Hospitals that take biopsies from, or ablate tumours in, the lung and abdomen need a wheeled navigation cart that guides a hand-held needle from a CT scan. Staff roll it to the scanner table, hold its tracking generator over the patient and follow the needle on a monitor. The tracker measures against a reference on the patient, so the generator's own position need not be known. It must stay where it is put, also without power. It is covered by a sterile drape, and the cart is wiped down and gets splashed.

We are a medical device maker with a small metal and plastics shop, selling through dealers whose technicians carry hand tools. We have no moulding presses, and our tumbling bowl takes pieces up to 300 mm.

Given units:
- Generator: 68 x 190 x 177 mm, 2.5 kg, four M5 threads on 48 x 68 mm; no magnetic steel close by.
- Monitor: 23.8 inch, 5.7 kg, VESA 100.
- Computer: 240 x 380 x 170 mm.

| Target | Limit |
|---|---|
| Volume | 100 a year |
| Works cost without tracker | 15,000 dollars |
| Tooling for any one piece | 20,000 dollars |
| Width without the generator's support, castors turned any way | 650 mm (gap beside the scanner table) |
| Depth, height without the generator's support | 800, 1,800 mm |
| Mass | 110 kg |
| Generator housing's middle beyond the cart's side | at least 700 mm |
| Its height travel, attitude kept | at least 200 mm |
| Hand force to move it | 50 N |
| Extra load: drape; work surface | 0.5 kg; 50 N |
| Supply | 230 V, 500 W |
| Running on after mains loss | 4 minutes |
| Stability, IEC 60601-1 | 10 degree slope; 150 N push |

---

**What has to be held, and how far out**

The generator in its housing comes to about 3.2 kg, and the drape adds 0.5 kg. At 913 mm from the first pivot that is 3.7 x 9.81 x 0.913 = 33 N m. With the arm's own weight I estimate 55 N m at the root. This moment sizes the root joint and threatens to tip the cart.

**Decisions**

1. **An arm set by hand, without motors.** The tracker needs no joint angles, so drives and encoders would add cost and a way to move by mistake. Friction also holds without power.

2. **Two level links, then a short lifting link.** Links of 275 and 240 mm swing on vertical axes, so gravity does not turn them on a level floor. To change height, only the 200 mm lifting link works against weight. A sliding lift for the whole arm would need guides that take the full 55 N m.

3. **A parallelogram for height.** From -20 to +70 degrees it moves the head 200 x (sin 70 + sin 20) = 256 mm and keeps its attitude. The upper link is a shell. The lower link nests inside it, so both fit under one drape.

4. **A gas spring, not a counterweight.** The lift carries about 10 N m. A weight 100 mm behind the pivot would need 10 kg, out on the arm. The gas spring acts 23.5 mm from the pivot when the link is level, so its force there, about 420 N, gives 9.9 N m. A screw shifts its foot to trim the balance. Friction flanges hold the rest: 375 N x 9 mm x 4 faces x 0.2 = 2.7 N m, against an estimated 0.9 N m left over.

5. **Hollow pins as swivels.** Five joints share a 20 mm pin with a 10.5 mm bore for the generator's 4 mm cable. A disc spring of 285 N sets the drag.
   - The root's bushes bear 30 mm apart, so each takes 55 / 0.030 = 1,830 N, or 9 MPa on 20 x 10 mm.
   - The root pin bends at 55,000 / 720 mm³ = 76 MPa. It is 420 stainless, tempered to a yield of 600 MPa.
   - The two wrist pins and the lift's pins are non-magnetic 303. The gas spring bends its pin with only 96 MPa.

6. **A clamp for head tilt.** The draped head weighs on this axis with about 8 N m. Friction alone would have to exceed that, and lifting the far edge, 317 mm out, would take (8 + 8) / 0.317 = 50 N with no margin. A lever therefore clamps two phenolic linings with 3 kN: 2 x 3,000 x 0.2 x 16.3 mm = 19.6 N m. Half a turn back, light drag remains and the head must be held. A slip would drop it, so non-magnetic torsion springs, still to be sized, must carry its weight on both sides of upright.

7. **A narrow base with weight opposite the arm.** The 650 mm gap sets the stance. With the castors turned outward their pedals reach about 632 mm. Turned inward, the wheels stand only 198 - 40 = 158 mm from the middle. An 8.1 kg counterweight lies 180 mm to the left and rights the cart with 8.1 x 9.81 x 0.338 = 27 N m. Transformer and battery stand left too. Trays and door are aluminium, so that the mass goes low down.

8. **A steel frame inside loose covers.** The frame takes the column, the handles and the trays. The handles bolt to it through spacers, so pulling on them does not load the plastic. The grey side walls are screwed on, and keep hands off live parts. The blue side panels are only trim, over most of their screws.

9. **Forming tools, not moulds.** At 100 a year, seven large covers are vacuum formed from ABS. The head shell is sintered in PA12: a mould for it would cost an estimated 30,000 dollars, over the limit for one piece.

10. **An extruded column.** Its 174 x 54 mm section has screw ports and thick ends, and hides the cables. Shelf bracket, monitor bracket and arm socket bolt straight to it.

11. **Splashes from above run off outside.** The deck falls to the front and to the rear from a crest, and its rear edge overhangs the door. Foam closes its seams at column, sides and front. The door's fan and air slots are still open to splashes from behind: they need baffles, which aren't in the model yet. The painted ABS must be tried with the hospitals' disinfectants.

12. **Power and heat.** An 800 VA isolation transformer feeds a 600 W backup unit with a 12 V 12 Ah battery. Two 120 mm fans cool the cabinet. At a third of their free flow, 0.025 m³/s, 500 W warm the air by about 17 K.

**Making**

- Base and frame: laser-cut, bent steel and sawn tube, welded and powder coated.
- Links, fork, blade and wrist: milled aluminium. The level links are 7075. The first is 319 mm long, too long for the tumbling bowl, so both faces are chamfered by the cutter.
- Pins, post and bushes: turned.
- Covers: formed with draft, then trimmed and routed. Ribs and blocks are bonded in afterwards, so the forming tools need no undercuts.
- Handles: investment cast A356, spot-faced and tapped. One thin toe is cut back to a land.
- Bought: castors, gas spring, disc springs, swivel bushes, monitor, electronics.

**Assembly and service**

1. Weld and coat base and frame. Fit the castors, lower the base cover over the pedestal, bolt on the frame.
2. Fit the inlet, transformer, battery and backup unit, then the column.
3. Fit side walls and handles while the frame is open in front, behind and above.
4. Hook on the deck, slide in both trays from the rear, hook on the front cover.
5. Mount shelf and monitor, then the arm joint by joint, setting each swivel's drag. Draw the cable through the open links before their lids go on.
6. Mount the head, lock its plug through the hatch, and set the balance.
7. Snap on the side panels and screw on the door.

A technician reaches both trays through the rear door. Castors unscrew from below. To reset the drag at the root, the arm's socket must come off the column; at the roll joint, the head comes off. The cable lies slack in the links and has a plug at each end, since repeated twisting makes it a wear part.

**Check against the brief**

| Target | Verdict |
|---|---|
| 100 a year | Met: no process here needs a larger run |
| Works cost | Not costed. Served by hand-set joints, formed covers and one swivel design |
| Tooling | Not costed. Served by sintering the head shell |
| Width 650 mm | Met: about 632 mm |
| Depth 800, height 1,800 mm | Met: about 723 and 1,602 mm |
| Mass 110 kg | About 103 kg by estimate; to be weighed |
| Reach 700 mm | Met over the height travel asked: 160 + 913 - 316 = 757 mm beyond a castor turned outward with the lifting link level, and 757 - 56 = 701 mm at 44 degrees, after 200 x (sin 44 + sin 20) = 207 mm of travel. Above that the reach shrinks, to 625 mm at the top of the lift |
| Height travel 200 mm | Met: 256 mm |
| Hand force 50 N | About 44 N by estimate, drawing the head outward; to be tested. Clamping the tilt takes about 80 N at its lever; 50 N still hold 19.6 x 50 / 80 = 12 N m |
| Drape 0.5 kg | Met: included in the arm's loads, where the lift's friction holds 2.7 N m against 0.9 and the tilt's clamp 19.6 against 8 |
| Work surface 50 N | Met: about 42 MPa at the shelf bracket's bend, shelf included, against a yield of 235 MPa for S235 |
| 230 V, 500 W | To be tested: nameplates add up to 505 W, so the computer's power limits must be set to 250 W instead of 350 W. That leaves 500 - 405 = 95 W for the losses of transformer and backup unit and for charging the battery, whose current must be worked out to fit |
| Mains loss, 4 minutes | About 5 by estimate; to be tested |
| 10 degree slope | About 11 by estimate with the arm stretched; to be tested |
| 150 N push | Missed: an estimated 115 N m / 0.9 m = 128 N at handle height, and 77 N at 1.5 m |
| No magnetic steel nearby | Missed: the lift's disc springs are magnetic steel, and so are the pin and bushes of the swivel under the lift. The disc springs of that swivel, the wrist and the roll joint are 301, which cold work can make slightly magnetic. Non-magnetic ones, and the drag they give, have to be worked out; then to be tested. The lift's gas spring, pins, balance screw and nut are austenitic stainless and its clip is bronze, because even over the wrist's 25 mm neck the generator comes within 65 mm of the gas spring when the lift is at its low stop and the wrist is turned fully back |

The gap beside the table rules out castors set wider. Part of the 110 - 103 = 7 kg in reserve must go into feet, let down before the arm is swung out. With the arm to the right, feet 300 mm out give 115 + 103 x 9.81 x (0.300 - 0.158) = 258 N m, or 172 N at 1.5 m; they must also be sized for the arm swung across to the left, which leaves less, and for front and rear, where the castors alone give at most 103 x 9.81 x (0.244 - 0.040) = 206 N m, or 137 N. With the feet up the push stays missed, so the column carries a "no pushing" sign. Whether that will do must be asked of the buyer; until the answer is in, this miss stays open.

Other trade-offs:
- The finger tab under the first link passes 25 mm over the shelf, the finger gap of ISO 13854; on a post 22 mm lower it would pass at 3 mm. The shelf's right end must be kept clear of anything taller than the gap. At this height the folded lift meets the monitor's lower edge and can't pass under it.
- With the lift at its low stop, about 26 mm stay free between wrist and lift shell, as the wrist plate stands on a 25 mm neck. Without the neck the gap would be about 3 mm and could pinch a finger.
- A gas spring that has lost a fifth of its force lets the head sink, and must be reset or replaced before that. A brake that springs close and a hand opens must hold the full 10 N m.

The model that follows has no feet, head springs, lift brake, door baffles, non-magnetic disc springs or non-magnetic swivel under the lift yet. To do:

1. Before release: draw and test all cures for tipping, falling, magnetism and splashes, cost the cart and each tool against their limits, try the painted ABS with the disinfectants, work out the charging current, and ask the buyer about the sign.
2. On the first cart: weigh it, measure the power and the hand force, and test the slope and the running on after mains loss.

design.py (build123d, millimetres) builds the pieces and their assembly, and ends with product, the parts list, where each made piece names the folder of its shop programs. Its other words: bodies: what moves as one, the first standing still; joins: how the copies of a body hold; joints: a tree, each at 0 in the pose drawn; stops: copies that meet at the end of a range; loops: pins that close a linkage; rolls: how it runs on the floor; cables: drawn only; order: each copy with the way it comes from, and how far; show: about six seconds of the product at work; along: threaded on before the wire is fixed; carries: the load of its use; yearly: how many are made in a year; spec: the ratings, loads, sizes and flows of such a product; drives: what moves each axis; tools: tool points with their payload. Part 1 of 4:

FILE: design.py
"""Needle puncture navigation cart: a cabinet on four castors, with a column, a monitor and a hand-set arm that carries the field generator."""
import functools
import math
from typing import NamedTuple

from build123d import *


# Castors and base
WHEEL_D, TYRE_W, TYRE_T, TRACK, TRAIL = 125, 19, 9, 60, 40
CASTOR_X, CASTOR_Y = 198, 244
BASE_W, BASE_D, BASE_R = 496, 546, 36
BASE_Z, BASE_RIM, BASE_DRAFT = 140, 31, 3  # underside, height and draft of the skirt
NECK_W, NECK_D = 284, 450
FLARE = [(0.03, 3.5), (0.08, 6), (0.17, 10), (0.3, 17), (0.42, 25), (0.54, 34), (0.65, 44), (0.75, 56), (0.84, 70), (0.91, 85), (0.96, 101), (1, 118)]  # share of the way in to the neck, height over the skirt
BASE_WALL = 2.7
PLATE_T, PLATE_GAP = 10, 6  # steel base plate, and its distance from the skirt's outside
PEDESTAL_W, PEDESTAL_D, PEDESTAL_T = 228, 364, 3
PLATE_WINDOWS = [(209, 334, 12, 0), (84, 310, 20, 170)]  # width, depth, radius and x: one for the spanner, one that lightens the arm's side
PEDESTAL_WINDOW, PEDESTAL_WINDOW_Y = (140, 86, 20), 86  # in its wall on the arm's side
WEIGHT, WEIGHT_X, WEIGHT_NOTCH = (100, 420, 25), -180, (18, 30)  # counterweight to the arm, notched for a skirt block
SKIRT_BLOCK = (30, 20, 14)

# Frame
FLOOR_Z, FLOOR_T, FLOOR_X, BACK_Y, INLET_TOP = 290, 4, 166, 263, 378
TUBE, TUBE_WALL, TUBE_R = 25, 2, 3
POST_X, POST_YS = 150, (-190, 212)
SEAT_Z, SEAT_T, SEAT_Y = 844, 6, 170
CHEEK_X, CHEEK_T = POST_X + TUBE / 2, 4
BRACKET_T, BRACKET_W, BRACKET_UP = 4, 20, 32
BRACKET_ZS = {"Upper": 722, "Lower": 362}
TAB_T, TAB_W, TAB_ENDS = 3, 14, (-9, 7)  # the tab behind the shoulder's screw, and its reach above and below it
TRAY_ZS, TRAY_T, TRAY_LIP, TRAY_YS = (430, 655), 2, 24, (-206, 221)
TRAY_EAR_XS, TRAY_EAR_ZS = (110, 128, 160), (-26, -7)  # an ear hangs from the tray between the first two, and reaches behind the post
RAIL, RAIL_T, FRAME_PLAY = 20, 2, 1  # trays and covers keep this play to the welded frame on each side
SPACER, BOSS_SHORT = (11, 5.3), 0.3  # the sleeves that take a screw's force through a plastic boss, which ends that much short of them
DOOR_T, DOOR_X, DOOR_ZS, DOOR_LIP = 2, 170.5, (358, 874.5), 14
HOOD_X, HOOD_L, HOOD_FALL = 155, 14, 15  # the door's lower edge sheds drips clear of the inlet
FRAME_BOLTS = [(x, y) for x in (-90, 90) for y in (-118, 72, 150)]

# Cabinet: outlines as (y, z, radius), from the front top corner over the top to the rear and back along the bottom
FRONT_Y, REAR_Y = -303, 266
RIM = [(FRONT_Y, 876, 88), (95, 950, 120), (REAR_Y, 882, 25), (REAR_Y, 270, 25), (160, 220, 90), (-255, 280, 50), (FRONT_Y, 328, 70)]
PANEL = [(-204, 792, 48), (134, 854, 120), (245, 856, 20), (226, 278, 20), (105, 279, 120), (-193, 338, 22), (-211, 356, 26)]
MIDDLE_X, SEAM = 171, 0.6  # half the width of the blue middle
RIM_X, RIM_DRAFT, CREASE_R = 184, 0.05, 7  # where the surround's rim turns into its slopes
SIDE_X, SIDE_Z, LEAN = 256, 800, 3.5  # the surround's flat side leans out, through this point
COVER_WALL, COVER_PLAY = 3.2, 0.15
DECK_Y = -252  # seam between front cover and deck
RIB_T, RIB_ZS, RIB_H, RIB_LEG = 6, (385, 510, 635), 36, 24  # ribs behind the front cover, whose legs bear on the front posts
RETURN_X, RETURN_H, RETURN_ZS = MIDDLE_X - 1 - RIB_T, 24, (362, 744)  # return flanges along its side edges
LEDGE_W, LEDGE_T, LEDGE_Z, LEDGE_END, SIDE_SEAL_END = 13, 2, 795, 178, 168  # ledge and foam under each side seam, from that height in front to so far down the rear slope
LEDGE_NOTCH, LEDGE_NOTCH_AT = (3, 16), 183  # it passes the deck's peg
DECK_END, EAVE = BACK_Y + 7, 15  # the deck's slope runs on by EAVE, and ends outside the door
SEAL_T, SEAL_W, SEAL_SQUEEZE, SEAL_SPAN = 6, 7, 1.75, (125.5, 187.5)  # foam under the deck, from the column's front to the door, measured down the slope
LEG, LEG_AT = 18, [(-120, 236), (120, 236)]  # the deck's legs
DECK_HOLE_D, DECK_HOLE_AT = 20, 196  # measured along the deck
BAND_H, BAND_TOP, BAND_FOOT, BAND_Z, BAND_R = 6, 123, 140, 658, 28  # raised band over the front and the deck
RECESS_W, RECESS_H, RECESS_Z, CONTROL_T = 218, 100, 744, 4
BUTTONS = [(0, 767), (-63, 728), (0, 728), (63, 728)]
PANEL_H, PANEL_WALL, PANEL_EDGE = 7, 2.8, 3  # the blue side panel is a shallow pan
STUDS = [(-187, 690), (-191, 450), (220, 690), (212, 450)]
PRY_NOTCH, PRY_AT = (30, 50, 3.8), (230, 450)  # in the panel's rear rim
PORT_AT, PORT_W, PORT_H, PORT_R, PORT_RIM, PORT_SOCKETS = (101, 790), 104, 36, 14, 4, (-32, 3, 29)
LOW_SCREW_X, LOW_SCREW_UP = 138, 26  # front cover's screws, measured up its bottom slope
SIDE_SCREW_AT, SHOULDER_SCREW_AT = (-188, 308), (-208, 875)
COVER_BLOCK, PEG_D, PEG_L, PEG_OUT = (18, 30, 18), 6, 20, 7
HOOK_W, HOOK_ANGLE = 6.4, 150  # the slots in the cheeks that take the covers' pegs open forward and upward

# Handle: stations of four corners (along the shoulder, down it, out from it): outer top, outer bottom, inner bottom, inner top
GRIP_TOP, GRIP_LOW, GRIP_OUT, GRIP_IN, GRIP_R = 27, 82, 70, 55, 4
HANDLE = [[(-184, 50, -32), (-124, 138, -32), (-76, 126, -32), (-124, 38, -32)],
          [(-120, 29, 62), (-98, 87, 62), (-75, 85, 47), (-92, 28, 47)],
          [(-105, GRIP_TOP, GRIP_OUT), (-85, GRIP_LOW, GRIP_OUT), (-65, GRIP_LOW, GRIP_IN), (-82, GRIP_TOP, GRIP_IN)],
          [(214, GRIP_TOP, GRIP_OUT), (229, GRIP_LOW, GRIP_OUT), (194, GRIP_LOW, GRIP_IN), (188, GRIP_TOP, GRIP_IN)],
          [(227, GRIP_TOP, 61), (242, GRIP_LOW, 61), (202, GRIP_LOW, 46), (196, GRIP_TOP, 46)],
          [(240, GRIP_TOP, -32), (255, GRIP_LOW, -32), (213, GRIP_LOW, -32), (207, GRIP_TOP, -32)]]
TOE_AT, TOE_FALL = (-230, 816.5), 40  # the front foot's thin edge ends in a land through this (y, z), which falls rearward at this angle
HANDLE_BOLTS, HANDLE_X, SPACER_D, HANDLE_BOLT_L = [(-205, 853), (125, 912)], 232, 18, 80

# Column, shelf and monitor
COLUMN_W, COLUMN_D, COLUMN_R, COLUMN_TOP = 174, 54, 7, 1500
COLUMN_WALL, COLUMN_END, COLUMN_RIB, COLUMN_CAP_T = 3, 6, 8, 3
COLUMN_Y, COLUMN_Z = BACK_Y - COLUMN_D / 2, SEAT_Z + SEAT_T
COLUMN_FRONT = BACK_Y - COLUMN_D
COLUMN_PORTS = [(x, COLUMN_Y + y) for x in (-62, 62) for y in (-20, 20)]
FOOT = [(199, 1030), (198, 1002), (193, 975), (184, 950), (170, 922)]  # front line of the column's foot cover, as (y, z)
FOOT_SCREWS = [(x, z) for x in (-51, 51) for z in (978, 1019)]
SHELF_W, SHELF_YS, SHELF_T, SHELF_R, SHELF_EDGE, SHELF_Z = 468, (-64, 200), 25, 22, 3, 1039
CARRIER_W, CARRIER_T, CARRIER_Y, CARRIER_Z = 150, 4, -30, 962  # bracket under the shelf
CARRIER_SCREWS = [(x, z) for x in (-32, 32) for z in (975, 1012)]
SHELF_SCREWS = [(x, y) for x in (-58, 58) for y in (-10, 160)]
MOUSE_AT = (69, 125)
MONITOR, MONITOR_Y, MONITOR_Z, SCREEN = (565, 42, 348), 72, 1428, (527, 296.5)
VESA = 100  # VESA MIS-D
YOKE_T, YOKE_H, YOKE_PITCH = 3, 130, 90  # monitor bracket

POST_AT, POST_D, POST_ZS = (160, COLUMN_Y), 38, (909, 1097.5)  # so high, the first lid's tab keeps a finger gap of 25 over the shelf
POST_HEAD_D, POST_HEAD_H = 44, 12  # a collar, flush with the first link, closes the stop groove
SOCKET_D, SOCKET_ZS, SOCKET_BOLT_ZS, SOCKET_WAY_Z = 50, (905, 977), (920, 963), 941
SOCKET_DOWELS, SLEEVE_D, SLEEVE_COLLAR = [(COLUMN_Y - 15, 912), (COLUMN_Y + 15, 970)], 14, (18, 2)
HEADING, MIDDLE_TURN, LIFT_TURN, LIFT, WRIST_TURN, ROLL = 0, -28, -3, 53, 81, 25
POST_RANGE, MIDDLE_RANGE, LIFT_RANGE, WRIST_RANGE, TILT_RANGE, ROLL_RANGE = 105, 150, (-20, 70), 115, 170, 90

# Swivel, alike at five joints: z = 0 is the underside of the member that holds the pin
PIN_D, PIN_BORE, PIN_SEAT, PIN_SEAT_H, PIN_FLANGE, PIN_FLANGE_H, PIN_THREAD, PIN_PITCH = 20, 10.5, 22, 18, 28, 2, 16, 1.5
PIN_FLATS, PIN_RUN_OUT = 14.2, 2.3  # the thread's two flats key the thrust washer, and keep its drag off the nut
ROOT_SEAT, ROOT_SEAT_H, ROOT_PRESS, ROOT_HEAD, ROOT_RELIEF = 28, 23.5, 0.08, (32, 1.5), 0.5  # the level links' pins are headed, and pressed in from above
BUSH_D, BUSH_L, BUSH_FLANGE, GAP = 23, 11.5, 30, 1.5
WEB, POST_WEB, HUB_H, ROOM_D = 21, 40, 42, 33
WASHER_D, WASHER_T, SPRING_T, SPRING_H, NUT_H = 31.5, 1.5, 0.8, 1.65, 6
CAP_D, CAP_T, CAP_CORD = 34, 2.5, 1
CAP_LEAD, CAP_LEAD_ANGLE = 0.8, 20  # lead-in for the cap's O-ring, as in ISO 3601-2
STOP_R, STOP_D, STOP_L, STOP_IN, GROOVE_W, GROOVE_H = 17.8, 5, 18, 12.5, 5.6, 4.5
POST_STOP, LINK_STOP, STOP_CLEAR = (60, 10), (28, 6), 0.5  # below the lift the stops are solid lugs: their arc in degrees, and their depth in the groove
WAY_D, WAY_H, WAY_REACH = 25, 7, 13  # undercut that lets the cable out of a hub
PRESS, DOWEL_FIT, PLAY, BLEND_R = 0.06, 0.02, 0.05, 5.5  # a dowel's hole is reamed that much under its size

# Level links
LINK_W, LINK_H, CHANNEL_W, CHANNEL_TOP, LID_W, LID_T = 44, 34, 12, 4, 32, 1.5
LINKS = {"First": (275, 44, -4.5, 0), "Second": (240, 56, 11, 11)}  # length, end hub's diameter, its underside, rise of the link's underside

# Lifting link: a parallelogram; points are (forward, up) from the swivel below or above, or (along, across) from the shell's lower pin
LIFT_L, LIFT_D, LIFT_FOOT_H, TONGUE_W, SLOT_W, TONGUE_R, EAR_R = 200, 56, 16, 30, 16, 11, 8
LOWER_PIN, UPPER_PIN, CRANK, CRANK_ANGLE = (28, 49.5), (-43, -30), 26.4, -65
SHELL_W, SHELL_WALL, SHELL_TOP, SHELL_WEB, SHELL_R = 48, 5, 16, 4, 8
SHELL_BACK, SHELL_BACK_XS, SHELL_FALL = 25, (22, 90), 4.5  # its back swells to this height, then falls at this angle to pass under the wrist
SHELL_ENDS = [(-6, 23), (LIFT_L + 5, 19)]  # place and radius of its round ends
ROD_W, ROD_WALL, ROD_UP, ROD_DOWN, ROD_BELLY, ROD_WEB = 37, 3, 8, 11, 18, (32, LIFT_L - 56)
LIFT_PIN_D, LIFT_BUSH_D, LIFT_FLANGE_D, LIFT_RELIEF_D, SMALL_PIN_D = 8, 11, 21, 15, 6
SPRING_FOOT, SPRING_EYE, SLIDER_SCREW_X, SLIDER_BACK, SLIDER_ROOM, BRIDGE_TOP = (33, 26.5), (122, -3), 19, 13, (8, 33), 38
SLIDER_SCREW_L = 35
SLIDER_NUT_H, SLIDER_NUT_GAP = 3, 0.5  # ISO 4035 M6 under the bridge: it holds the screw down when the lowered gas spring lifts the slider
GAS_L, GAS_STROKE, GAS_ROD, GAS_TUBE, GAS_BODY, GAS_END, GAS_EYE_WALL = 145, 40, 6, 15, 70, 16, 3
SPRING_PIN_D, SPRING_CLIP = 8, (12, 6, 0.7)  # DIN 6799 clip: outside, groove, thickness
LINK_BUSH_D, LINK_BUSH_PRESS, LINK_PIN_PRESS, LINK_PLAY, LINK_COLLAR = 8, 0.025, 0.025, 0.07, (7.6, 0.4)
BLOCK_D = 50

# Brakes of the lift and the tilt: three disc springs press a pad that slides in a window of the far wall
PAD_L, PAD_W, SIDE_PLAY, SPRINGS = 28, 22, 0.3, 3
LIFT_SPRING, TILT_SPRING = (16, 8.2, 0.6, 0.75), (20, 10.2, 1.1, 1.35)  # outside, bore, thickness, fitted height; 1.05 and 1.55 high when free
END_WASHER = (15, 5.3, 1.2)

# Wrist and head
WRIST_XS, WRIST_W, WRIST_T, WRIST_BOSS, WRIST_NECK = (-61, 90), 44, 8, 43, 25  # the neck keeps a finger gap over the lowered lift
BLADE_X, BLADE_BACK, BLADE_R, BLADE_T, BLADE_TOP, TILT_Z = -76, 23, 49, 20, 44, 70
BLADE_HEEL = 15  # height of its rear corner over the wrist plate's underside
GUSSET, GUSSET_T = [(52.5, -51, 3.5), (83, -51, 2), (83, -40, 2), (59, -22, 3), (BLADE_R, -22, 3.5)], 4  # from the tilt axis; it hides the cable
FORK_L, FORK_W, FORK_H, FORK_SLOT, FORK_WAY = 84, 44, 40, 52, 59
DISC_D, DISC_BORE, DISC_T, DISC_SEAT_D, DISC_SUNK = 38, 28, 2.5, 38.1, 1
TILT_PIN_D, TILT_PRESS, TILT_BUSH_D, TILT_PAD_T, TILT_PAD_H = 10, 0.03, 12, 3, 12
TILT_HEAD_D, TILT_HEAD_FLATS, TILT_HEAD_H, TILT_HEAD_SUNK = 14, 11, 3, 2.5  # the flats of the pin's head key it in the near cheek
TILT_CUP_D, TILT_CUP_FLOOR = 25, 4
LEVER_L, LEVER_THREAD, LEVER_STUD, LEVER_ANGLE, LEVER_TURN = 45, 6, 20, 70, 180  # the tilt's clamping lever, behind the blade
PIN_SCREW_L, PIN_SCREW_Z, PIN_SCREW_ANGLE = 10, 13.5, 245  # a set screw locks each wrist pin in its seat
GLAND_THREAD, GLAND_PITCH, GLAND_IN, GLAND_H = 12, 1.5, 8, 22  # it grips the cable's jacket where that enters the fork
TILT_LOOP = 115  # how far the legs of the cable's loop stand out behind the blade
TILT_STOP = (24, -34)  # the stop dowel's radius and angle
TILT_STOP_D, TILT_STOP_L, TILT_GROOVE_W = 8, 16, 8.4  # the dowel catches the head if that is unclamped and let go
HEAD_PLATE, HEAD_PLATE_R, HEAD_HUB_D, HEAD_SEAT = (72, 104, 8), 8, 36, 4
HEAD_SCREWS = [(x, y) for x in (-24, 24) for y in (-34, 34)]
HEAD, HEAD_R, HEAD_EDGE, HEAD_TAPER, HEAD_WALL, HEAD_CAP_T = (79, 201, 219), 6, 3.3, 26, 2.5, 5  # thickness, width, length
HEAD_BLEND = 16  # between its sides and its cut-off rear corners
GENERATOR, GENERATOR_AT = (68, 190, 177), 38
PLUG_D, PLUG_L, PLUG_THREAD, PLUG_IN, PLUG_RING = 15, 40, 12, 8, 11  # IEC 61076-2-101 M12, at both ends of the head's cable
ELBOW_Z, ELBOW_L = 18, 32  # the angled plug in the head: its outlet over the socket's face, and from its axis
COIL_R, COIL_TURNS, COIL_Z, COIL_END, COIL_TAIL, COIL_HOLE = 26, 2, -33, 35, 65, 60  # the cable winds round the roll axis, and leaves along a tangent
HATCH = [(14, -4.5, 3), (71, -4.5, 3), (92, -26, 3), (92, -40, 3), (14, -40, 3)]  # in the head's underside, over the plug, as (y, z, radius)
HATCH_WINDOW = [(44, -13, 2), (76, -13, 2), (90, -27, 2), (90, -38, 2), (44, -38, 2)]
HATCH_T, HATCH_SCREWS = 2, [(66, -9), (20, -32)]

# Bought units in the cabinet: size and the middle of the underside in plan
TRANSFORMER, TRANSFORMER_AT = (160, 92), (-80, -22)  # transformer and battery stand on the side away from the arm
LIMITER, LIMITER_AT, FLANGE_T = (42, 80, 30), (50, -22), 2
BATTERY, BATTERY_AT, STRAP_T, STRAP_W, STRAP_FOOT = (151, 98, 95), (-38, -180), 2, 30, 20
STRAP_PLAY, BATTERY_PAD, BATTERY_SQUEEZE = 1, (25, 60, 8), 3  # the battery's case scatters by 1 each way: the strap has play, and a foam pad holds it down
STRAP_H, STRAP_TAB_Z = BATTERY[2] + BATTERY_PAD[2] - BATTERY_SQUEEZE, BATTERY[2] - 14
BACKUP, BACKUP_AT = (160, 116, 90), (0, 150)
COMPUTER, COMPUTER_AT, BUFFER = (240, 380, 170), (0, 10), (20, 15)
TRACKER, TRACKER_AT, TRACKER_PORT = (172, 230, 84), (-42, -5), (62, 115, 70)
INTERFACE, INTERFACE_AT = (72, 172, 53), (92, 110)
SUPPLY, SUPPLY_AT = (99, 82, 30), (-40, 170)
BOARD, BOARD_AT, STANDOFF_H = (100, 60, 1.6), (0, -166), 8
BOARD_PLUGS = {"J1": (41, 14), "J2": (9, -23), "J3": (-27, -23), "J4": (-9, -23), "J5": (27, -23), "J6": (-4, 23), "J7": (14, 23), "J8": (-39, -5), "J10": (-22, 23)}
FAN, FAN_T, FAN_PITCH, FAN_ZS = 120, 25, 105, (530, 755)
INLET_AT, SWITCH_AT, NETWORK_AT, EARTH_PIN_AT, DOOR_EARTH_AT = (-105, 326), (-40, 326), (60, 326), (110, 326), (134, 485)
EARTH_POINTS, TAG_T, TAG_L, LOCK_T = [(-128, 175), (108, 192), (126, 192)], 0.8, 14, 0.9  # for the inlet, the equipotential pin and the door
POLES, POLE_H, LUG_T, LUG_L, FUSE = [(60, -35), (60, 35)], 2, 1.5, 24, (32, 22, 16)  # the battery's plus and minus
RISER_X, RISER_Y, RISERS = 156, 244, [(-100, -70, 85, 100), (-100, -85, -70)]  # cables rise beside the trays, and in clips behind each
STANDOFF_SHANK = 4.2

UP, DOWN, RIGHT, LEFT, BACK, FORE = (0, 0, 1), (0, 0, -1), (1, 0, 0), (-1, 0, 0), (0, 1, 0), (0, -1, 0)
PITCH = {3: 0.5, 4: 0.7, 5: 0.8, 6: 1, 8: 1.25, 12: 1.75}
CLEAR = {3: 3.4, 4: 4.5, 5: 5.5, 6: 6.6, 8: 9}
CUT = Mode.SUBTRACT


class Bore(NamedTuple):
    """A hole from at, along into. kind: drill, ream or tap; sink: the diameter of its countersink or lead-in; fine: a fine thread's pitch."""
    at: tuple
    into: tuple
    d: float
    depth: float
    kind: str = "drill"
    blind: bool = False
    sink: float = 0
    fine: float = 0

    @property
    def pitch(self):
        return self.fine or PITCH[self.d]


def polar(r, angle, x=0.0, y=0.0):
    return x + r * math.cos(math.radians(angle)), y + r * math.sin(math.radians(angle))


def pattern(at, w, d):
    return [(at[0] + x * w / 2, at[1] + y * d / 2) for x in (-1, 1) for y in (-1, 1)]


def outline(corners):
    """A closed outline from (u, v) or (u, v, radius) corners."""
    points, bends = [Vector(*c[:2]) for c in corners], []
    for k, point in enumerate(points):
        r = corners[k][2] if len(corners[k]) > 2 else 0
        a, b = (points[k - 1] - point).normalized(), (points[(k + 1) % len(points)] - point).normalized()
        half = math.radians(a.get_angle(b)) / 2
        bends.append([point + a * (r / math.tan(half)), point + (a + b).normalized() * (r / math.sin(half) - r), point + b * (r / math.tan(half))] if r else [point])
    edges = []
    for bend, following in zip(bends, bends[1:] + bends[:1]):
        if len(bend) > 1:
            edges.append(Edge.make_three_point_arc(*bend))
        edges.append(Edge.make_line(bend[-1], following[0]))
    face = Face(Wire(edges))
    return face if face.normal_at().Z > 0 else -face


def rounded(w, h, r=0.0, u=0.0, v=0.0):
    """A rectangle with round corners; it is a slot when r is half its smaller side."""
    with BuildSketch() as sketch, Locations((u, v)):
        if 2 * r >= min(w, h):
            SlotOverall(max(w, h), min(w, h), rotation=90 * (h > w))
        else:
            RectangleRounded(w, h, r) if r else Rectangle(w, h)
    return sketch.sketch.face()


def belt(a, ra, b, rb):
    """Two circles and the tangents between them."""
    way = math.degrees(math.atan2(b[1] - a[1], b[0] - a[0]))
    spread = math.degrees(math.acos((ra - rb) / math.dist(a, b)))
    with BuildSketch() as sketch:
        with BuildLine():
            ThreePointArc(polar(ra, way + spread, *a), polar(ra, way + 180, *a), polar(ra, way - spread, *a))
            Line(polar(ra, way - spread, *a), polar(rb, way - spread, *b))
            ThreePointArc(polar(rb, way - spread, *b), polar(rb, way, *b), polar(rb, way + spread, *b))
            Line(polar(rb, way + spread, *b), polar(ra, way + spread, *a))
        make_face()
    return sketch.sketch.face()


def blended(faces, r):
    """The outlines as one, with its inside corners rounded."""
    with BuildSketch() as sketch:
        add(faces)
        whole = sketch.sketch.face()
        fillet([v for v in sketch.vertices() if sum(whole.is_inside(polar(0.1, a, v.X, v.Y)) for a in range(5, 360, 10)) > 20], r)
    face = sketch.sketch.face()
    return face if face.normal_at().Z > 0 else -face


def disc(d, u=0.0, v=0.0):
    return Face(Wire.make_circle(d / 2, Plane((u, v, 0))))


def arc_slot(radius, middle, half, width):
    with BuildSketch() as sketch:
        SlotArc(Edge.make_three_point_arc(*(polar(radius, middle + k * half) for k in (-1, 0, 1))), width)
    face = sketch.sketch.face()
    return face if face.normal_at().Z > 0 else -face


def stop_groove(radius, middle, half, d=STOP_D, width=GROOVE_W):
    """The arc groove in which a stop dowel travels half degrees each way."""
    return arc_slot(radius, middle, half - math.degrees((width - d) / 2 / radius), width)


def stop_lug(arc, deep):
    """Milled from the solid under a hub, on its rear side."""
    extrude(arc_slot(STOP_R, 180, arc / 2, STOP_D), -GAP - deep)


def lug_groove(place, half, arc, deep):
    extrude(place * stop_groove(STOP_R, 180, half + arc / 2), -deep - STOP_CLEAR, mode=CUT)


def inset(corners, by):
    """The clockwise outline moved inward: by one distance, by one for each side, or by a pair (side before, side after) at each corner."""
    n = len(corners)
    by = by if isinstance(by, list) else [by] * n
    ways = [(Vector(*corners[(i + 1) % n][:2]) - Vector(*corners[i][:2])).normalized() for i in range(n)]
    moved = []
    for i, (u, v, r) in enumerate(corners):
        a, b = ways[i - 1], ways[i]
        before, after = by[i] if isinstance(by[i], tuple) else (by[i - 1], by[i])
        shift = (b * before - a * after) / (a.Y * b.X - a.X * b.Y)
        moved.append((u + shift.X, v + shift.Y, max(r - (before + after) / 2, 0) if r else 0))
    return moved


def strip(line, t):
    """The section of a bent sheet: one face follows the line, the metal lies to its left, and the bends have an inner radius of t."""
    ways = [(Vector(*b) - Vector(*a)).normalized() for a, b in zip(line, line[1:])]
    near, far = [], []
    for k, point in enumerate(line):
        a, b = ways[max(k - 1, 0)], ways[min(k, len(ways) - 1)]
        turn, left = a.cross(b).Z, Vector(0, 0, 1).cross(a + b) * t / (1 + a.dot(b))
        radii = (0, 0) if abs(turn) < 1e-6 else (2 * t, t) if turn > 0 else (t, 2 * t)
        near.append((*point, radii[0]))
        far.append((point[0] + left.X, point[1] + left.Y, radii[1]))
    return outline(near + far[::-1])


def level(z):
    return Plane.XY.offset(z)


def across(x):
    """The upright plane at x, with y and z as its own axes."""
    return Plane.YZ.offset(x)


def facing(y):
    """The upright plane at y, with x and z as its own axes; it looks to the front."""
    return Plane.XZ.offset(-y)


def block(x0, x1, y0, y1, z0, z1, mode=Mode.ADD):
    add(Solid.make_box(x1 - x0, y1 - y0, z1 - z0, Plane((x0, y0, z0))), mode=mode)


def rod(d, at, along, length, mode=Mode.ADD):
    add(Solid.make_cylinder(d / 2, length, Plane(at, z_dir=along)), mode=mode)


def turned(profile):
    """Revolves (diameter, z) corners about z."""
    revolve(Plane.XZ * outline([(d / 2, *rest) for d, *rest in profile]), Axis.Z)


def revolved(profile):
    with BuildPart() as p:
        turned(profile)
    return p.part


def drill(holes):
    """Cuts the holes. A blind thread is drilled three pitches deeper, a dowel's hole 1 mm."""
    tools = []
    for h in holes:
        mouth = Plane(h.at, z_dir=h.into)
        tools.append(Solid.make_cylinder(h.d / 2, h.depth + (1 if h.blind else 1.5), mouth.offset(-1)))
        if h.kind == "tap" and h.blind:
            tools.append(Solid.make_cylinder((h.d - h.pitch) / 2, h.depth + 3 * h.pitch, mouth))
        if h.kind == "ream" and h.blind and h.d < 10:
            tools.append(Solid.make_cylinder(h.d / 2 - 0.1, h.depth + 1, mouth))
        if h.sink:
            tools.append(Solid.make_cone(h.sink / 2 + 0.2, h.d / 2 - 0.2, (h.sink - h.d) / 2 + 0.4, mouth.offset(-0.2)))
    add(tools, mode=CUT)


def seat(at, into, x_dir=None):
    """Where a screw's head bears, its shank pointing along into."""
    return Plane(origin=at, x_dir=x_dir, z_dir=-Vector(into)).location


def left(place):
    """The place on the cart's left that matches one on its right; a handed piece is mirrored about its own YZ plane."""
    p = Plane(place)
    return Plane((-p.origin.X, p.origin.Y, p.origin.Z), (p.x_dir.X, -p.x_dir.Y, -p.x_dir.Z), (-p.z_dir.X, p.z_dir.Y, p.z_dir.Z)).location


def both(places):
    return [*places, *map(left, places)]


def mirrored(part):
    with BuildPart() as p:
        add(part)
        mirror(about=Plane.YZ, mode=Mode.REPLACE)
    return p.part


# ---- Outer bodies, from which the covers are cut

def base_body(wall=0.0, past=0.0):
    """The base's skirt, flare and neck; with wall, the room inside; past takes it beyond both ends."""
    run_x, run_y, draft = (BASE_W - NECK_W) / 2, (BASE_D - NECK_D) / 2, math.tan(math.radians(BASE_DRAFT))
    rows = [(-past * draft, -past * draft, -BASE_RIM - past), ((BASE_RIM - 3) * draft, (BASE_RIM - 3) * draft, -3), (2.2, 2, 0.5),
            *((share * run_x + 1, share * run_y + 1.5, rise) for share, rise in FLARE)]
    rows[-1] = tuple(b + (b - a) * past / (rows[-1][2] - rows[-2][2]) for a, b in zip(*rows[-2:]))
    ways = [[Vector(b[i] - a[i], b[2] - a[2]).normalized() for a, b in zip(rows, rows[1:])] for i in (0, 1)]
    sections = []
    for k, (x, y, rise) in enumerate(rows):
        pairs = [(side[max(k - 1, 0)], side[min(k, len(side) - 1)]) for side in ways]
        shifts = [(a + b) / (1 + a.dot(b)) for a, b in pairs]
        drop = shifts[0].X
        in_x, in_y = (wall * (s.Y + (s.X - drop) * s.X / s.Y) for s in shifts)
        sections.append(level(BASE_Z + BASE_RIM + rise - wall * drop) * rounded(BASE_W - 2 * (x + in_x), BASE_D - 2 * (y + in_y), BASE_R - (in_x + in_y) / 2 - min(y, 1.5)))
    with BuildPart() as body:
        loft(sections, ruled=True)
    return body.part


def leaning(x, lean):
    return Plane((x, 0, 0), BACK, (math.cos(math.radians(lean)), 0, -math.sin(math.radians(lean))))


def side_plane(out=0.0):
    """The leaning side of the right surround, or a plane that far outside it; its own axes run along y and upward."""
    return leaning(SIDE_X - SIDE_Z * math.tan(math.radians(LEAN)), LEAN).offset(out)


def on_side(y, z, out=0.0):
    return side_plane(out).from_local_coords((y, z, 0))


def slope_plane(k, at=0.5):
    """The surround's slope that follows corner k of the outlines; its origin lies on the rim, x runs along the rim, z points out."""
    n = (k + 1) % len(RIM)
    a, b = Vector(RIM_X, *RIM[k][:2]), Vector(RIM_X, *RIM[n][:2])
    c, d = on_side(*PANEL[k][:2]), on_side(*PANEL[n][:2])
    rim, edge = a + (b - a) * at, c + (d - c) * at
    return Plane(rim, (b - a).normalized(), (edge - rim).cross(b - a).normalized())


def rim_place(k, along, deep=0.0, x=0.0):
    """A place on the cabinet's middle, that far along the side that follows corner k and that deep under it: y runs along the side, z points out."""
    a, b = Vector(x, *RIM[k][:2]), Vector(x, *RIM[(k + 1) % len(RIM)][:2])
    way = (b - a).normalized()
    return Plane(a + way * along, RIGHT, Vector(RIGHT).cross(way)).offset(-deep)


@functools.cache
def side_body(wall=0.0, past=0.0):
    """The right surround as a solid: rim, slopes and leaning side. With wall, the room inside; past takes it beyond the seam."""
    def creep(k, at):
        """How far the inside's crease lies within the flat side's edge."""
        a, b = (on_side(*PANEL[i % len(PANEL)][:2]) for i in (k, k + 1))
        normal = slope_plane(k, at).y_dir.cross(a - b).normalized()
        return wall * math.tan(math.acos(abs(normal.dot(side_plane().z_dir))) / 2)

    def thick(k, at):
        """How far the inside's crease lies within the rim."""
        steep = slope_plane(k, at).z_dir.X
        return wall * (1.06 - 0.56 * steep) / math.sqrt(1 - steep ** 2) + (crease_x - MIDDLE_X - SEAM) * RIM_DRAFT

    def between(a, b, share):
        return a + (b - a) * share if isinstance(a, (int, float)) else [between(p, q, share) for p, q in zip(a, b)]

    # Rows: x at the floor, lean, outline.
    crease_x, face_x, blend = RIM_X - 0.56 * wall, side_plane().origin.X - wall / math.cos(math.radians(LEAN)), 1 - wall / CREASE_R
    edge = inset(PANEL, [(creep(k - 1, 1), creep(k, 0)) for k in range(len(PANEL))])
    seam, wall_end = ([x, 0, inset(RIM, wall + (x - MIDDLE_X - SEAM) * RIM_DRAFT)] for x in (MIDDLE_X + SEAM - past, crease_x - 3.5 * blend))
    crease = [crease_x, 0, inset(RIM, [(thick(k - 1, 0.9), thick(k, 0.1)) for k in range(len(RIM))])]
    edge = [(y, z + wall * math.sin(math.radians(LEAN)), r) for y, z, r in edge]
    corner, flat = [face_x, LEAN, edge], [face_x, LEAN, inset(edge, 2.5 * blend)]
    low, high = between(crease, corner, 0.03 * blend), between(corner, crease, 0.025 * blend)
    rows = [seam, wall_end, between(crease, between(wall_end, low, 0.5), 0.5), *(between(low, high, k / 6) for k in range(7)), between(corner, between(high, flat, 0.5), 0.5), flat]
    with BuildPart() as body:
        loft([leaning(x, lean) * outline(corners) for x, lean, corners in rows], ruled=True)
    return body.part


@functools.cache
def middle_body(wall=0.0, half=MIDDLE_X, eave=0.0):
    """The blue middle of the cabinet with its raised band, as a solid; with wall, the room inside; eave takes it further back."""
    fall = rim_place(1, 0).y_dir
    rim = [(y + eave, z + eave * fall.Z / fall.Y, r) if y == REAR_Y else (y, z, r) for y, z, r in RIM]
    slope = BAND_H / (BAND_FOOT - BAND_TOP)
    creep = wall * math.tan(math.atan(slope) / 2)
    top, foot = BAND_TOP - creep, BAND_FOOT - creep + 1 / slope
    raised, sunk = inset(RIM, [wall - BAND_H, *[wall + 1] * 5, wall - BAND_H]), inset(RIM, wall + 1)
    with BuildPart() as over_top:
        loft([across(x) * outline(c) for x, c in ((-foot, sunk), (-top, raised), (top, raised), (foot, sunk))], ruled=True)
        split(bisect_by=level(RECESS_Z))
    with BuildPart() as tongue:
        ends = [(y, w, BAND_Z + BAND_FOOT - w, BAND_R + w - BAND_FOOT) for y, w in ((FRONT_Y + wall + 1, foot), (FRONT_Y + wall - BAND_H, top))]
        loft([facing(y) * outline([(-w, RECESS_Z), (w, RECESS_Z), (w, z, r), (-w, z, r)]) for y, w, z, r in ends], ruled=True)
    with BuildPart() as body:
        extrude(across(0) * outline(inset(rim, wall)), half, both=True)
        add([over_top.part, tongue.part])
    return body.part


def pan_body(wall=0.0, past=0.0):
    """The blue side panel as a solid, in the leaning side's own axes; with wall, the room inside."""
    slope = 0.5
    foot = PANEL_EDGE + wall * math.hypot(1, slope)
    with BuildPart() as body:
        loft([level(z) * outline(inset(PANEL, foot + z * slope)) for z in (-past, PANEL_H - wall)], ruled=True)
        fillet(body.faces().sort_by(Axis.Z)[-1].edges(), 6 - wall)
    return body.part


def handle_station(corners):
    """The corners of one station on the right shoulder, each as the start, the tip and the end of its rounding."""
    points = [slope_plane(0).from_local_coords((along, -down, out)) for along, down, out in corners]
    return [(p + (points[k - 1] - p).normalized() * GRIP_R, p, p + (points[(k + 1) % 4] - p).normalized() * GRIP_R) for k, p in enumerate(points)]


@functools.cache
def handle_body():
    """The right handle as it is cast: a loop whose feet follow the surround."""
    rings = [[e for k, c in enumerate(corners) for e in (Edge.make_bezier(*c), Edge.make_line(c[2], corners[(k + 1) % 4][0]))] for corners in map(handle_station, HANDLE)]
    skin = [Face.make_surface_from_curves(*pair) for a, b in zip(rings, rings[1:]) for pair in zip(a, b)]
    with BuildPart() as body:
        add(Solid(Shell([*skin, Face(Wire(rings[0])), Face(Wire(rings[-1]))])).fix())
        add(side_body().moved(Location((0.8, 0, 0))), mode=CUT)
        split(bisect_by=Plane((0, *TOE_AT), z_dir=(0, *polar(1, 90 - TOE_FALL))))
    return body.part


# ---- Covers

def skirt_blocks():
    """Where the four blocks meet the skirt: x points inward."""
    lean = math.tan(math.radians(BASE_DRAFT)) * (PLATE_T + SKIRT_BLOCK[2] / 2)
    return [Rot(0, 0, a) * Pos(-(BASE_D if a % 180 else BASE_W) / 2 + BASE_WALL + lean, 0, BASE_Z + PLATE_T + SKIRT_BLOCK[2] / 2) for a in (0, 90, 180, 270)]


SKIRT_HOLE = Bore((SKIRT_BLOCK[0] - 11, 0, -SKIRT_BLOCK[2] / 2), UP, 3.3, SKIRT_BLOCK[2])


def make_base_cover():
    with BuildPart() as p:
        add(base_body())
        add(base_body(BASE_WALL, 3), mode=CUT)
    return p.part


def make_skirt_block():
    length, w, h = SKIRT_BLOCK
    lean = math.tan(math.radians(BASE_DRAFT)) * h / 2
    with BuildPart() as p:
        extrude(Plane.XZ * outline([(-lean, -h / 2), (length, -h / 2), (length, h / 2), (lean, h / 2)]), w / 2, both=True)
        drill([SKIRT_HOLE])
    return p.part


def low_screws():
    return [rim_place(5, LOW_SCREW_UP, x=x) for x in (-LOW_SCREW_X, LOW_SCREW_X)]


def front_cover_holes():
    return [Bore(tuple(s.origin), tuple(-s.z_dir), CLEAR[4], COVER_WALL) for s in low_screws()]


def control_window():
    return rounded(RECESS_W, RECESS_H, 6, 0, RECESS_Z)


DECK = rim_place(0, 0, -BAND_H)  # the top of the deck's band
DECK_HOLE = Bore(tuple(DECK.from_local_coords((0, DECK_HOLE_AT, 0))), tuple(-DECK.z_dir), DECK_HOLE_D, COVER_WALL)


def column_notch():
    """In the deck's own axes."""
    front = DECK.to_local_coords(rim_place(1, 120).origin).Y
    return rounded(COLUMN_W + 3, 2 * COLUMN_D, COLUMN_R + 1.5, 0, front + COLUMN_D)


def make_front_cover():
    with BuildPart() as p:
        add(middle_body())
        add(middle_body(COVER_WALL, MIDDLE_X + 5), mode=CUT)
        split(bisect_by=facing(DECK_Y))
        extrude(facing(FRONT_Y + 10) * control_window(), 30, mode=CUT)
        drill(front_cover_holes())
    return p.part


FRONT_IN = FRONT_Y + COVER_WALL


def make_cover_rib():
    """Its edge at y = 0 is bonded to the front cover; a push on the cover goes through its legs into the frame."""
    foot, x = POST_YS[0] - TUBE / 2 - FRAME_PLAY - FRONT_IN, RETURN_X - RIB_LEG
    half = [(RETURN_X, 0, 0), (RETURN_X, foot, 2), (x, foot, 2), (x, RIB_H, 20)]
    with BuildPart() as p:
        extrude(outline(half + [(-u, v, r) for u, v, r in half[::-1]]), RIB_T)
    return p.part


def make_cover_flange():
    with BuildPart() as p:
        extrude(outline([(0, 0), (RETURN_H, 0, 8), (RETURN_H, RETURN_ZS[1] - RETURN_ZS[0], 8), (0, RETURN_ZS[1] - RETURN_ZS[0])]), RIB_T)
    return p.part


def top_skin(y0, y1):
    add(middle_body(0, MIDDLE_X, EAVE))
    add(middle_body(COVER_WALL, MIDDLE_X + 5, EAVE), mode=CUT)
    block(-BASE_W, BASE_W, y0, y1, SEAT_Z, SHELF_Z, Mode.INTERSECT)


def make_deck():
    """Spills run off its rear edge outside the door; foam closes its other three seams."""
    with BuildPart() as p:
        top_skin(DECK_Y + SEAM, DECK_END)
        extrude(DECK * column_notch(), -150, mode=CUT)
        drill([DECK_HOLE])
    return p.part


def make_seam_tape():  # as squeezed between deck and front cover
    with BuildPart() as p:
        top_skin(DECK_Y, DECK_Y + SEAM)
    return p.part


LEDGE_DEEP = COVER_WALL + SEAL_T - SEAL_SQUEEZE
# The foam's rear end is cut to a wedge under the surround's corner, and meets the deck seal: (down the slope, depth)
SIDE_SEAL_TIP = [(SIDE_SEAL_END, LEDGE_DEEP - SEAL_T), (SEAL_SPAN[1] - SEAL_W, LEDGE_DEEP - 2), (SEAL_SPAN[1] - SEAL_W, LEDGE_DEEP), (SIDE_SEAL_END, LEDGE_DEEP)]


def under_seam(deep, t, end):
    """A band of thickness t that follows the cabinet's top, that deep under it."""
    sides = []
    for by in (deep, deep + t):
        front, crest = inset(RIM, by)[:2]
        sides.append([(front[0], LEDGE_Z), front, crest, tuple(rim_place(1, end, by).origin)[1:]])
    return outline(sides[0] + sides[1][::-1])


def make_seam_ledge():
    """Rolled from strip and welded to the cheek; notched on both edges, it serves either side."""
    deep, length = LEDGE_NOTCH
    with BuildPart() as p:
        extrude(across(0) * under_seam(LEDGE_DEEP, LEDGE_T, LEDGE_END), LEDGE_W / 2, both=True)
        extrude([rim_place(0, LEDGE_NOTCH_AT, x=k * LEDGE_W / 2) * rounded(2 * deep, length, 1) for k in (-1, 1)], -2 * LEDGE_DEEP, mode=CUT)
    return p.part


def make_side_seal():  # it lies on the ledge, and the covers on both sides of the seam squeeze it
    with BuildPart() as p:
        extrude(across(0) * under_seam(LEDGE_DEEP - SEAL_T, SEAL_T, SIDE_SEAL_END), LEDGE_W / 2, both=True)
        extrude(across(0) * outline([tuple(rim_place(1, *at).origin)[1:] for at in SIDE_SEAL_TIP]), LEDGE_W / 2, both=True)
    return p.part


def make_deck_seal():  # it hugs the column and lies on the door's top edge
    (front, end), inner = SEAL_SPAN, COLUMN_W / 2 - SEAL_SQUEEZE
    x = inner + SEAL_W
    half = [(x, front - SEAL_W, 10), (x, end - SEAL_W, 4), (MIDDLE_X, end - SEAL_W, 0), (MIDDLE_X, end, 0), (inner, end, 0), (inner, front, COLUMN_R - 1)]
    with BuildPart() as p:
        extrude(outline(half + [(-u, v, r) for u, v, r in half[::-1]]), SEAL_T)
    return p.part


DECK_UNDER = rim_place(1, 0, COVER_WALL)
DECK_FALL = DECK_UNDER.y_dir.Z / DECK_UNDER.y_dir.Y
LEG_H = DECK_UNDER.origin.Z + (LEG_AT[0][1] - DECK_UNDER.origin.Y) * DECK_FALL - COLUMN_Z
LEG_HOLE = Bore((0, 0, 0), UP, 3.3, 16, blind=True)


def make_deck_leg():
    with BuildPart() as p:
        extrude(across(0) * outline([(-LEG / 2, 0), (LEG / 2, 0), *((y, LEG_H + y * DECK_FALL) for y in (LEG / 2, -LEG / 2))]), LEG / 2, both=True)
        drill([LEG_HOLE])
    return p.part


def cover_blocks():
    """The glued blocks on the right, just inside the cheek: one under the deck, one behind the front cover."""
    x, deep = CHEEK_X - FRAME_PLAY - COVER_BLOCK[0] / 2, COVER_WALL + COVER_BLOCK[2] / 2
    return [rim_place(k, along, deep, x).location for k, along in ((0, 190), (6, 452))]


BLOCK_HOLE = Bore((COVER_BLOCK[0] / 2, 0, -2), LEFT, PEG_D - 0.1, COVER_BLOCK[0])


def make_cover_block():
    with BuildPart() as p:
        Box(*COVER_BLOCK)
        drill([BLOCK_HOLE])
    return p.part


def make_control_panel():
    with BuildPart() as p:
        extrude(rounded(RECESS_W + 18, RECESS_H + 14, 8), CONTROL_T)
        drill([Bore((x, z - RECESS_Z, 0), UP, 22.3, CONTROL_T) for x, z in BUTTONS])
    return p.part


@functools.cache
def side_screw(wall=0.0, at=SIDE_SCREW_AT):
    """The plane of a screw in the surround's slopes: on the outside, or with wall on the inside."""
    point, normal = max(side_body().find_intersection_points(Axis((0, *at), RIGHT)), key=lambda hit: hit[0].X)
    if wall:
        point = min((hit[0] for hit in side_body(wall, 2).find_intersection_points(Axis(point, normal))), key=lambda q: (q - point).length)
    return Plane(point, z_dir=normal)


def bracket_screws():
    return [(y, z + BRACKET_UP - 10) for z in BRACKET_ZS.values() for y in POST_YS]


def slope_screws():
    return [side_screw(0, at) for at in (SIDE_SCREW_AT, SHOULDER_SCREW_AT)]


def surround_holes():
    inward = tuple(-side_plane().z_dir)
    return [*(Bore(tuple(on_side(*at)), inward, 5, COVER_WALL) for at in bracket_screws()),
            *(Bore(tuple(on_side(*at)), inward, 12, COVER_WALL) for at in STUDS),
            *(Bore((HANDLE_X, *at), LEFT, SPACER_D + 2, HANDLE_X - RIM_X) for at in HANDLE_BOLTS),
            *(Bore(tuple(s.origin), tuple(-s.z_dir), CLEAR[4], COVER_WALL + 0.5) for s in slope_screws())]


def sensor_holes():
    return [Bore(tuple(on_side(PORT_AT[0] + u, PORT_AT[1])), tuple(-side_plane().z_dir), 12.5, COVER_WALL) for u in PORT_SOCKETS]


@functools.cache
def plain_surround():
    """The cabinet's closed, screwed side wall; the blue panel on it is only trim."""
    with BuildPart() as p:
        add(side_body())
        add(side_body(COVER_WALL, 2), mode=CUT)
        drill(surround_holes())
    return p.part


def make_right_surround():
    with BuildPart() as p:
        add(plain_surround())
        drill(sensor_holes())
    return p.part


def make_left_surround():
    return mirrored(plain_surround())


def pry_notch():
    return rounded(*PRY_NOTCH[:2], 6, *PRY_AT)


@functools.cache
def plain_panel():
    with BuildPart() as p:
        add(pan_body())
        add(pan_body(PANEL_WALL, 1), mode=CUT)
        split(bisect_by=level(COVER_PLAY))
        extrude(pry_notch(), PRY_NOTCH[2], mode=CUT)
    return p.part


def port_window():
    return rounded(PORT_W + 2 * SEAM, PORT_H + 2 * SEAM, PORT_R + SEAM, *PORT_AT)


def make_right_panel():
    with BuildPart() as p:
        add(plain_panel())
        extrude(port_window(), 2 * PANEL_H, mode=CUT)
    return p.part


def make_left_panel():
    return mirrored(plain_panel())


STUD = [(0, 0), (13, 0), (13, 1.6), (8.1, 1.6), (8.1, 9.8), (8.8, 10.4), (8.8, 11.4), (6, 14), (0, 14)]


def make_panel_stud():
    with BuildPart() as p:
        turned(STUD)
    return p.part


PORT_FACE, PORT_DEEP, BACKING_T = 1.5, 2.3, 1.5  # how far the rim stands out, the depth of its recess, and the plate behind the surround

def port_plate_holes():
    return [Bore((u, 0, PORT_FACE - PORT_DEEP), DOWN, 12.2, PANEL_H + PORT_FACE - PORT_DEEP) for u in PORT_SOCKETS]


def make_port_plate():
    """The sockets clamp it to the surround; it stands through a window of the blue panel, whose face is z = 0."""
    with BuildPart() as p:
        extrude(level(-PANEL_H) * rounded(PORT_W, PORT_H, PORT_R), PANEL_H + PORT_FACE)
        extrude(level(PORT_FACE) * rounded(PORT_W - 2 * PORT_RIM - 2, PORT_H - 2 * PORT_RIM - 2, 9), -PORT_DEEP, mode=CUT)
        drill(port_plate_holes())
    return p.part


def make_port_backing():
    with BuildPart() as p:
        extrude(rounded(PORT_W + 4, PORT_H + 2, PORT_R), BACKING_T)
        drill([Bore((u, 0, 0), UP, 12.3, BACKING_T) for u in PORT_SOCKETS])
    return p.part


def handle_holes():
    return [Bore((HANDLE_X, *at), RIGHT, 8, 12, "tap", True) for at in HANDLE_BOLTS]


@functools.cache
def make_right_handle():
    with BuildPart() as p:
        add(handle_body())
        for at in HANDLE_BOLTS:
            rod(SPACER_D + 0.5, (HANDLE_X, *at), LEFT, 40, CUT)
        drill(handle_holes())
    return p.part


def make_left_handle():
    return mirrored(make_right_handle())


def sleeve(outer, bore, length, edge=0.4):
    """The profile of a plain sleeve with broken outer edges."""
    return [(bore, 0), (outer - 2 * edge, 0), (outer, edge), (outer, length - edge), (outer - 2 * edge, length), (bore, length)]


HANDLE_SPACER = sleeve(SPACER_D, 8.5, HANDLE_X - CHEEK_X - CHEEK_T)


def make_handle_spacer():
    with BuildPart() as p:
        turned(HANDLE_SPACER)
    return p.part


DOOR_SCREWS = [(-140, INLET_TOP - 10), (140, INLET_TOP - 10), (-32, DOOR_ZS[1] - 10), (32, DOOR_ZS[1] - 10)]
HOOD_KNEE = (BACK_Y, DOOR_ZS[0] - 4)
HOOD_END = polar(HOOD_L, -HOOD_FALL, *HOOD_KNEE)


def make_door():
    y = BACK_Y + DOOR_T
    with BuildPart() as p:
        extrude(level(DOOR_ZS[0]) * strip([(DOOR_X, y - DOOR_LIP), (DOOR_X, y), (-DOOR_X, y), (-DOOR_X, y - DOOR_LIP)], DOOR_T), DOOR_ZS[1] - DOOR_ZS[0])
        extrude(across(0) * strip([(BACK_Y, DOOR_ZS[0] + 4), HOOD_KNEE, HOOD_END], DOOR_T), HOOD_X, both=True)
        slots = [rounded(2 * math.sqrt(55 ** 2 - k * k), 5, 2.5, 0, z + k) for z in FAN_ZS for k in range(-48, 49, 8)]
        slots += [rounded(80, 5, 2.5, x, z) for x in (-92, 0, 92) for z in range(392, 441, 8)]
        extrude([facing(y) * s for s in slots], DOOR_T, mode=CUT)
        drill([Bore((x, y, z), FORE, CLEAR[4], DOOR_T) for x, z in DOOR_SCREWS + [DOOR_EARTH_AT]])
        drill([Bore((x, y, z), FORE, 5.8, DOOR_T) for at in FAN_ZS for x, z in pattern((0, at), FAN_PITCH, FAN_PITCH)])
    return p.part


# ---- Base and frame

CASTORS = pattern((0, 0), 2 * CASTOR_X, 2 * CASTOR_Y)
FLOOR_TOP = FLOOR_Z + FLOOR_T
STRAP_SCREWS = [(BATTERY_AT[0], BATTERY_AT[1] + k * (BATTERY[1] / 2 + STRAP_FOOT - 6)) for k in (-1, 1)]
BACKUP_SCREWS = pattern(BACKUP_AT, 110, BACKUP[1] + 14)
LIMITER_SCREWS = pattern(LIMITER_AT, 0, LIMITER[1] + 14)[:2]
FLOOR_SCREWS = STRAP_SCREWS + BACKUP_SCREWS + LIMITER_SCREWS
INLET_SCREWS = pattern(INLET_AT, 40, 0)[::2]


def base_plate_holes():
    return [Bore(((place * Pos(SKIRT_HOLE.at)).position.X, (place * Pos(SKIRT_HOLE.at)).position.Y, PLATE_T), DOWN, CLEAR[4], PLATE_T) for place in skirt_blocks()]


CASTOR_HOLES = [Bore((*at, 0), UP, 12, PLATE_T, "tap") for at in CASTORS]


def make_base_plate():
    with BuildPart() as p:
        extrude(rounded(BASE_W - 2 * PLATE_GAP, BASE_D - 2 * PLATE_GAP, BASE_R - PLATE_GAP), PLATE_T)
        extrude([rounded(*window) for window in PLATE_WINDOWS], PLATE_T, mode=CUT)
        drill(CASTOR_HOLES + base_plate_holes())
    return p.part


def make_counterweight():
    with BuildPart() as p:
        extrude(rounded(*WEIGHT[:2], 15), WEIGHT[2])
        extrude(rounded(2 * WEIGHT_NOTCH[0], WEIGHT_NOTCH[1], 5, -WEIGHT[0] / 2), WEIGHT[2], mode=CUT)
    return p.part


def make_pedestal_bridge():
    x, z = PEDESTAL_W / 2, BASE_Z + PLATE_T
    with BuildPart() as p:
        extrude(Plane.XZ * strip([(x, z), (x, FLOOR_Z), (-x, FLOOR_Z), (-x, z)], PEDESTAL_T), PEDESTAL_D / 2, both=True)
        extrude(level(FLOOR_Z) * rounded(140, 260, 15), -PEDESTAL_T, mode=CUT)
        extrude([across(x) * rounded(*PEDESTAL_WINDOW, k * PEDESTAL_WINDOW_Y, (z + FLOOR_Z) / 2 - PEDESTAL_T) for k in (-1, 1)], -PEDESTAL_T, mode=CUT)
        drill([Bore((*at, FLOOR_Z), DOWN, CLEAR[8], PEDESTAL_T) for at in FRAME_BOLTS + [TRANSFORMER_AT]])
    return p.part


def make_pedestal_end():
    x, h = PEDESTAL_W / 2 - PEDESTAL_T, FLOOR_Z - PEDESTAL_T - BASE_Z - PLATE_T
    with BuildPart() as p:
        extrude(outline([(-x, 0), (x, 0), (x, h - 8), (x - 8, h), (8 - x, h), (-x, h - 8)]), PEDESTAL_T)
        rod(60, (0, h / 2, 0), UP, PEDESTAL_T, CUT)
    return p.part


def floor_holes():
    wing = side_screw(COVER_WALL)
    holes = [Bore(tuple(s.offset(-COVER_WALL - COVER_PLAY).origin), tuple(-s.z_dir), 4, FLOOR_T, "tap") for s in low_screws()]
    holes += [Bore((k * wing.origin.X, wing.origin.Y, wing.origin.Z), (-k * wing.z_dir.X, -wing.z_dir.Y, -wing.z_dir.Z), 4, FLOOR_T, "tap") for k in (1, -1)]
    holes += [Bore((*at, FLOOR_TOP), DOWN, 4, FLOOR_T, "tap") for at in FLOOR_SCREWS + EARTH_POINTS]
    holes += [Bore((x, BACK_Y, z), FORE, 3, FLOOR_T, "tap") for x, z in INLET_SCREWS]
    return holes + [Bore((x, BACK_Y, z), FORE, 4, FLOOR_T, "tap") for x, z in DOOR_SCREWS[:2]]


def make_floor():
    """Its front lip and two wings take the covers' low screws; its rear flange is the inlet panel."""
    lip, wing = rim_place(5, LOW_SCREW_UP + 9, COVER_WALL + COVER_PLAY).origin, side_screw(COVER_WALL)
    outward = Vector(wing.z_dir.X, wing.z_dir.Y, 0).normalized()
    slope, rise = math.acos(-wing.z_dir.Z), wing.origin.Z - FLOOR_Z
    heel = wing.origin - outward * (rise / math.tan(slope)) - Vector(0, 0, rise)
    with BuildPart() as wings:
        tip = polar(rise / math.sin(slope) + 10, math.degrees(slope))
        extrude(Plane(heel, outward, outward.cross(Vector(UP))) * strip([(-45, 0), (0, 0), tip], FLOOR_T), 12, both=True)
        mirror(about=Plane.YZ)
    with BuildPart() as p:
        line = [(lip.Y, lip.Z), (lip.Y + lip.Z - FLOOR_Z, FLOOR_Z), (BACK_Y, FLOOR_Z), (BACK_Y, INLET_TOP)]
        extrude(across(0) * strip(line, FLOOR_T), FLOOR_X, both=True)
        add(wings.part)
        extrude(facing(BACK_Y) * rounded(27.6, 47.6, 1, *INLET_AT), FLOOR_T, mode=CUT)  # IEC 60320 C14 inlet
        drill([Bore((x, BACK_Y, z), FORE, d, FLOOR_T) for (x, z), d in ((SWITCH_AT, 22.3), (NETWORK_AT, 22.3), (EARTH_PIN_AT, 6.3))])
        drill([Bore((*at, FLOOR_TOP), DOWN, CLEAR[8], FLOOR_T) for at in FRAME_BOLTS + [TRANSFORMER_AT]] + floor_holes())
    return p.part


POST_L, CROSS_L = SEAT_Z - FLOOR_TOP, 2 * POST_X - TUBE
POST_BACK, RAIL_L = POST_YS[1] + TUBE / 2, POST_YS[1] - POST_YS[0] + TUBE
TRAY_SCREW_ZS = [z + sum(TRAY_EAR_ZS) / 2 for z in TRAY_ZS]
FRAME_POST_HOLES = [Bore((0, TUBE / 2, z - FLOOR_TOP), FORE, 4, TUBE_WALL, "tap") for z in TRAY_SCREW_ZS]
CROSS_TUBE_HOLES = [Bore((TUBE / 2, 0, CROSS_L / 2), LEFT, 4, TUBE_WALL)]  # vent for welding


def square_tube(length, holes):
    with BuildPart() as p:
        extrude(rounded(TUBE, TUBE, TUBE_R), length)
        extrude(rounded(TUBE - 2 * TUBE_WALL, TUBE - 2 * TUBE_WALL, TUBE_R - TUBE_WALL), length, mode=CUT)
        drill(holes)
    return p.part


def make_frame_post():
    return square_tube(POST_L, FRAME_POST_HOLES)


def make_tray_rail():
    """An angle along y, with its corner on the axis."""
    with BuildPart() as p:
        extrude(Plane.XZ * outline([(0, 0), (RAIL, 0), (RAIL, RAIL_T), (RAIL_T, RAIL_T), (RAIL_T, RAIL), (0, RAIL)]), RAIL_L / 2, both=True)
    return p.part


def make_cross_tube():
    return square_tube(CROSS_L, CROSS_TUBE_HOLES)


SEAT_HOLES = [Bore((*at, 0), UP, CLEAR[6], SEAT_T) for at in COLUMN_PORTS] + [Bore((*at, 0), UP, 5, SEAT_T) for at in LEG_AT]


def make_column_seat():
    with BuildPart() as p:
        extrude(rounded(2 * CHEEK_X, BACK_Y - SEAT_Y, 3, 0, (BACK_Y + SEAT_Y) / 2), SEAT_T)
        extrude(rounded(80, 30, 15, 0, COLUMN_Y), SEAT_T, mode=CUT)
        drill(SEAT_HOLES)
    return p.part


def cover_pegs():
    return [(place * Pos(BLOCK_HOLE.at)).position for place in cover_blocks()]


def make_cheek():
    """It follows the cabinet's top, and carries the handle and the covers' pegs."""
    front, crest, rear = inset(RIM, COVER_WALL + 2)[:3]
    end = BACK_Y - 20
    with BuildPart() as p:
        extrude(outline([(front[0], 766, 5), front, crest, (end, rear[1] + 2, 5), (end, 810, 5), (-160, 810, 20), (-215, 766, 10)]), CHEEK_T)
        extrude(outline([(-120, 835, 10), (-120, 870, 10), (70, 905, 10), (70, 835, 10)]), CHEEK_T, mode=CUT)
        extrude([Pos(q.Y, q.Z) * Rot(0, 0, HOOK_ANGLE) * rounded(40 + HOOK_W, HOOK_W, HOOK_W / 2, 20) for q in cover_pegs()], CHEEK_T, mode=CUT)
        drill([Bore((*at, 0), UP, CLEAR[8], CHEEK_T) for at in HANDLE_BOLTS])
    return p.part


def bracket_hole(name):
    at = on_side(0, BRACKET_ZS[name] + BRACKET_UP - 10, -COVER_WALL)
    return Bore(tuple(at), tuple(-side_plane().z_dir), 4, BRACKET_T, "tap")
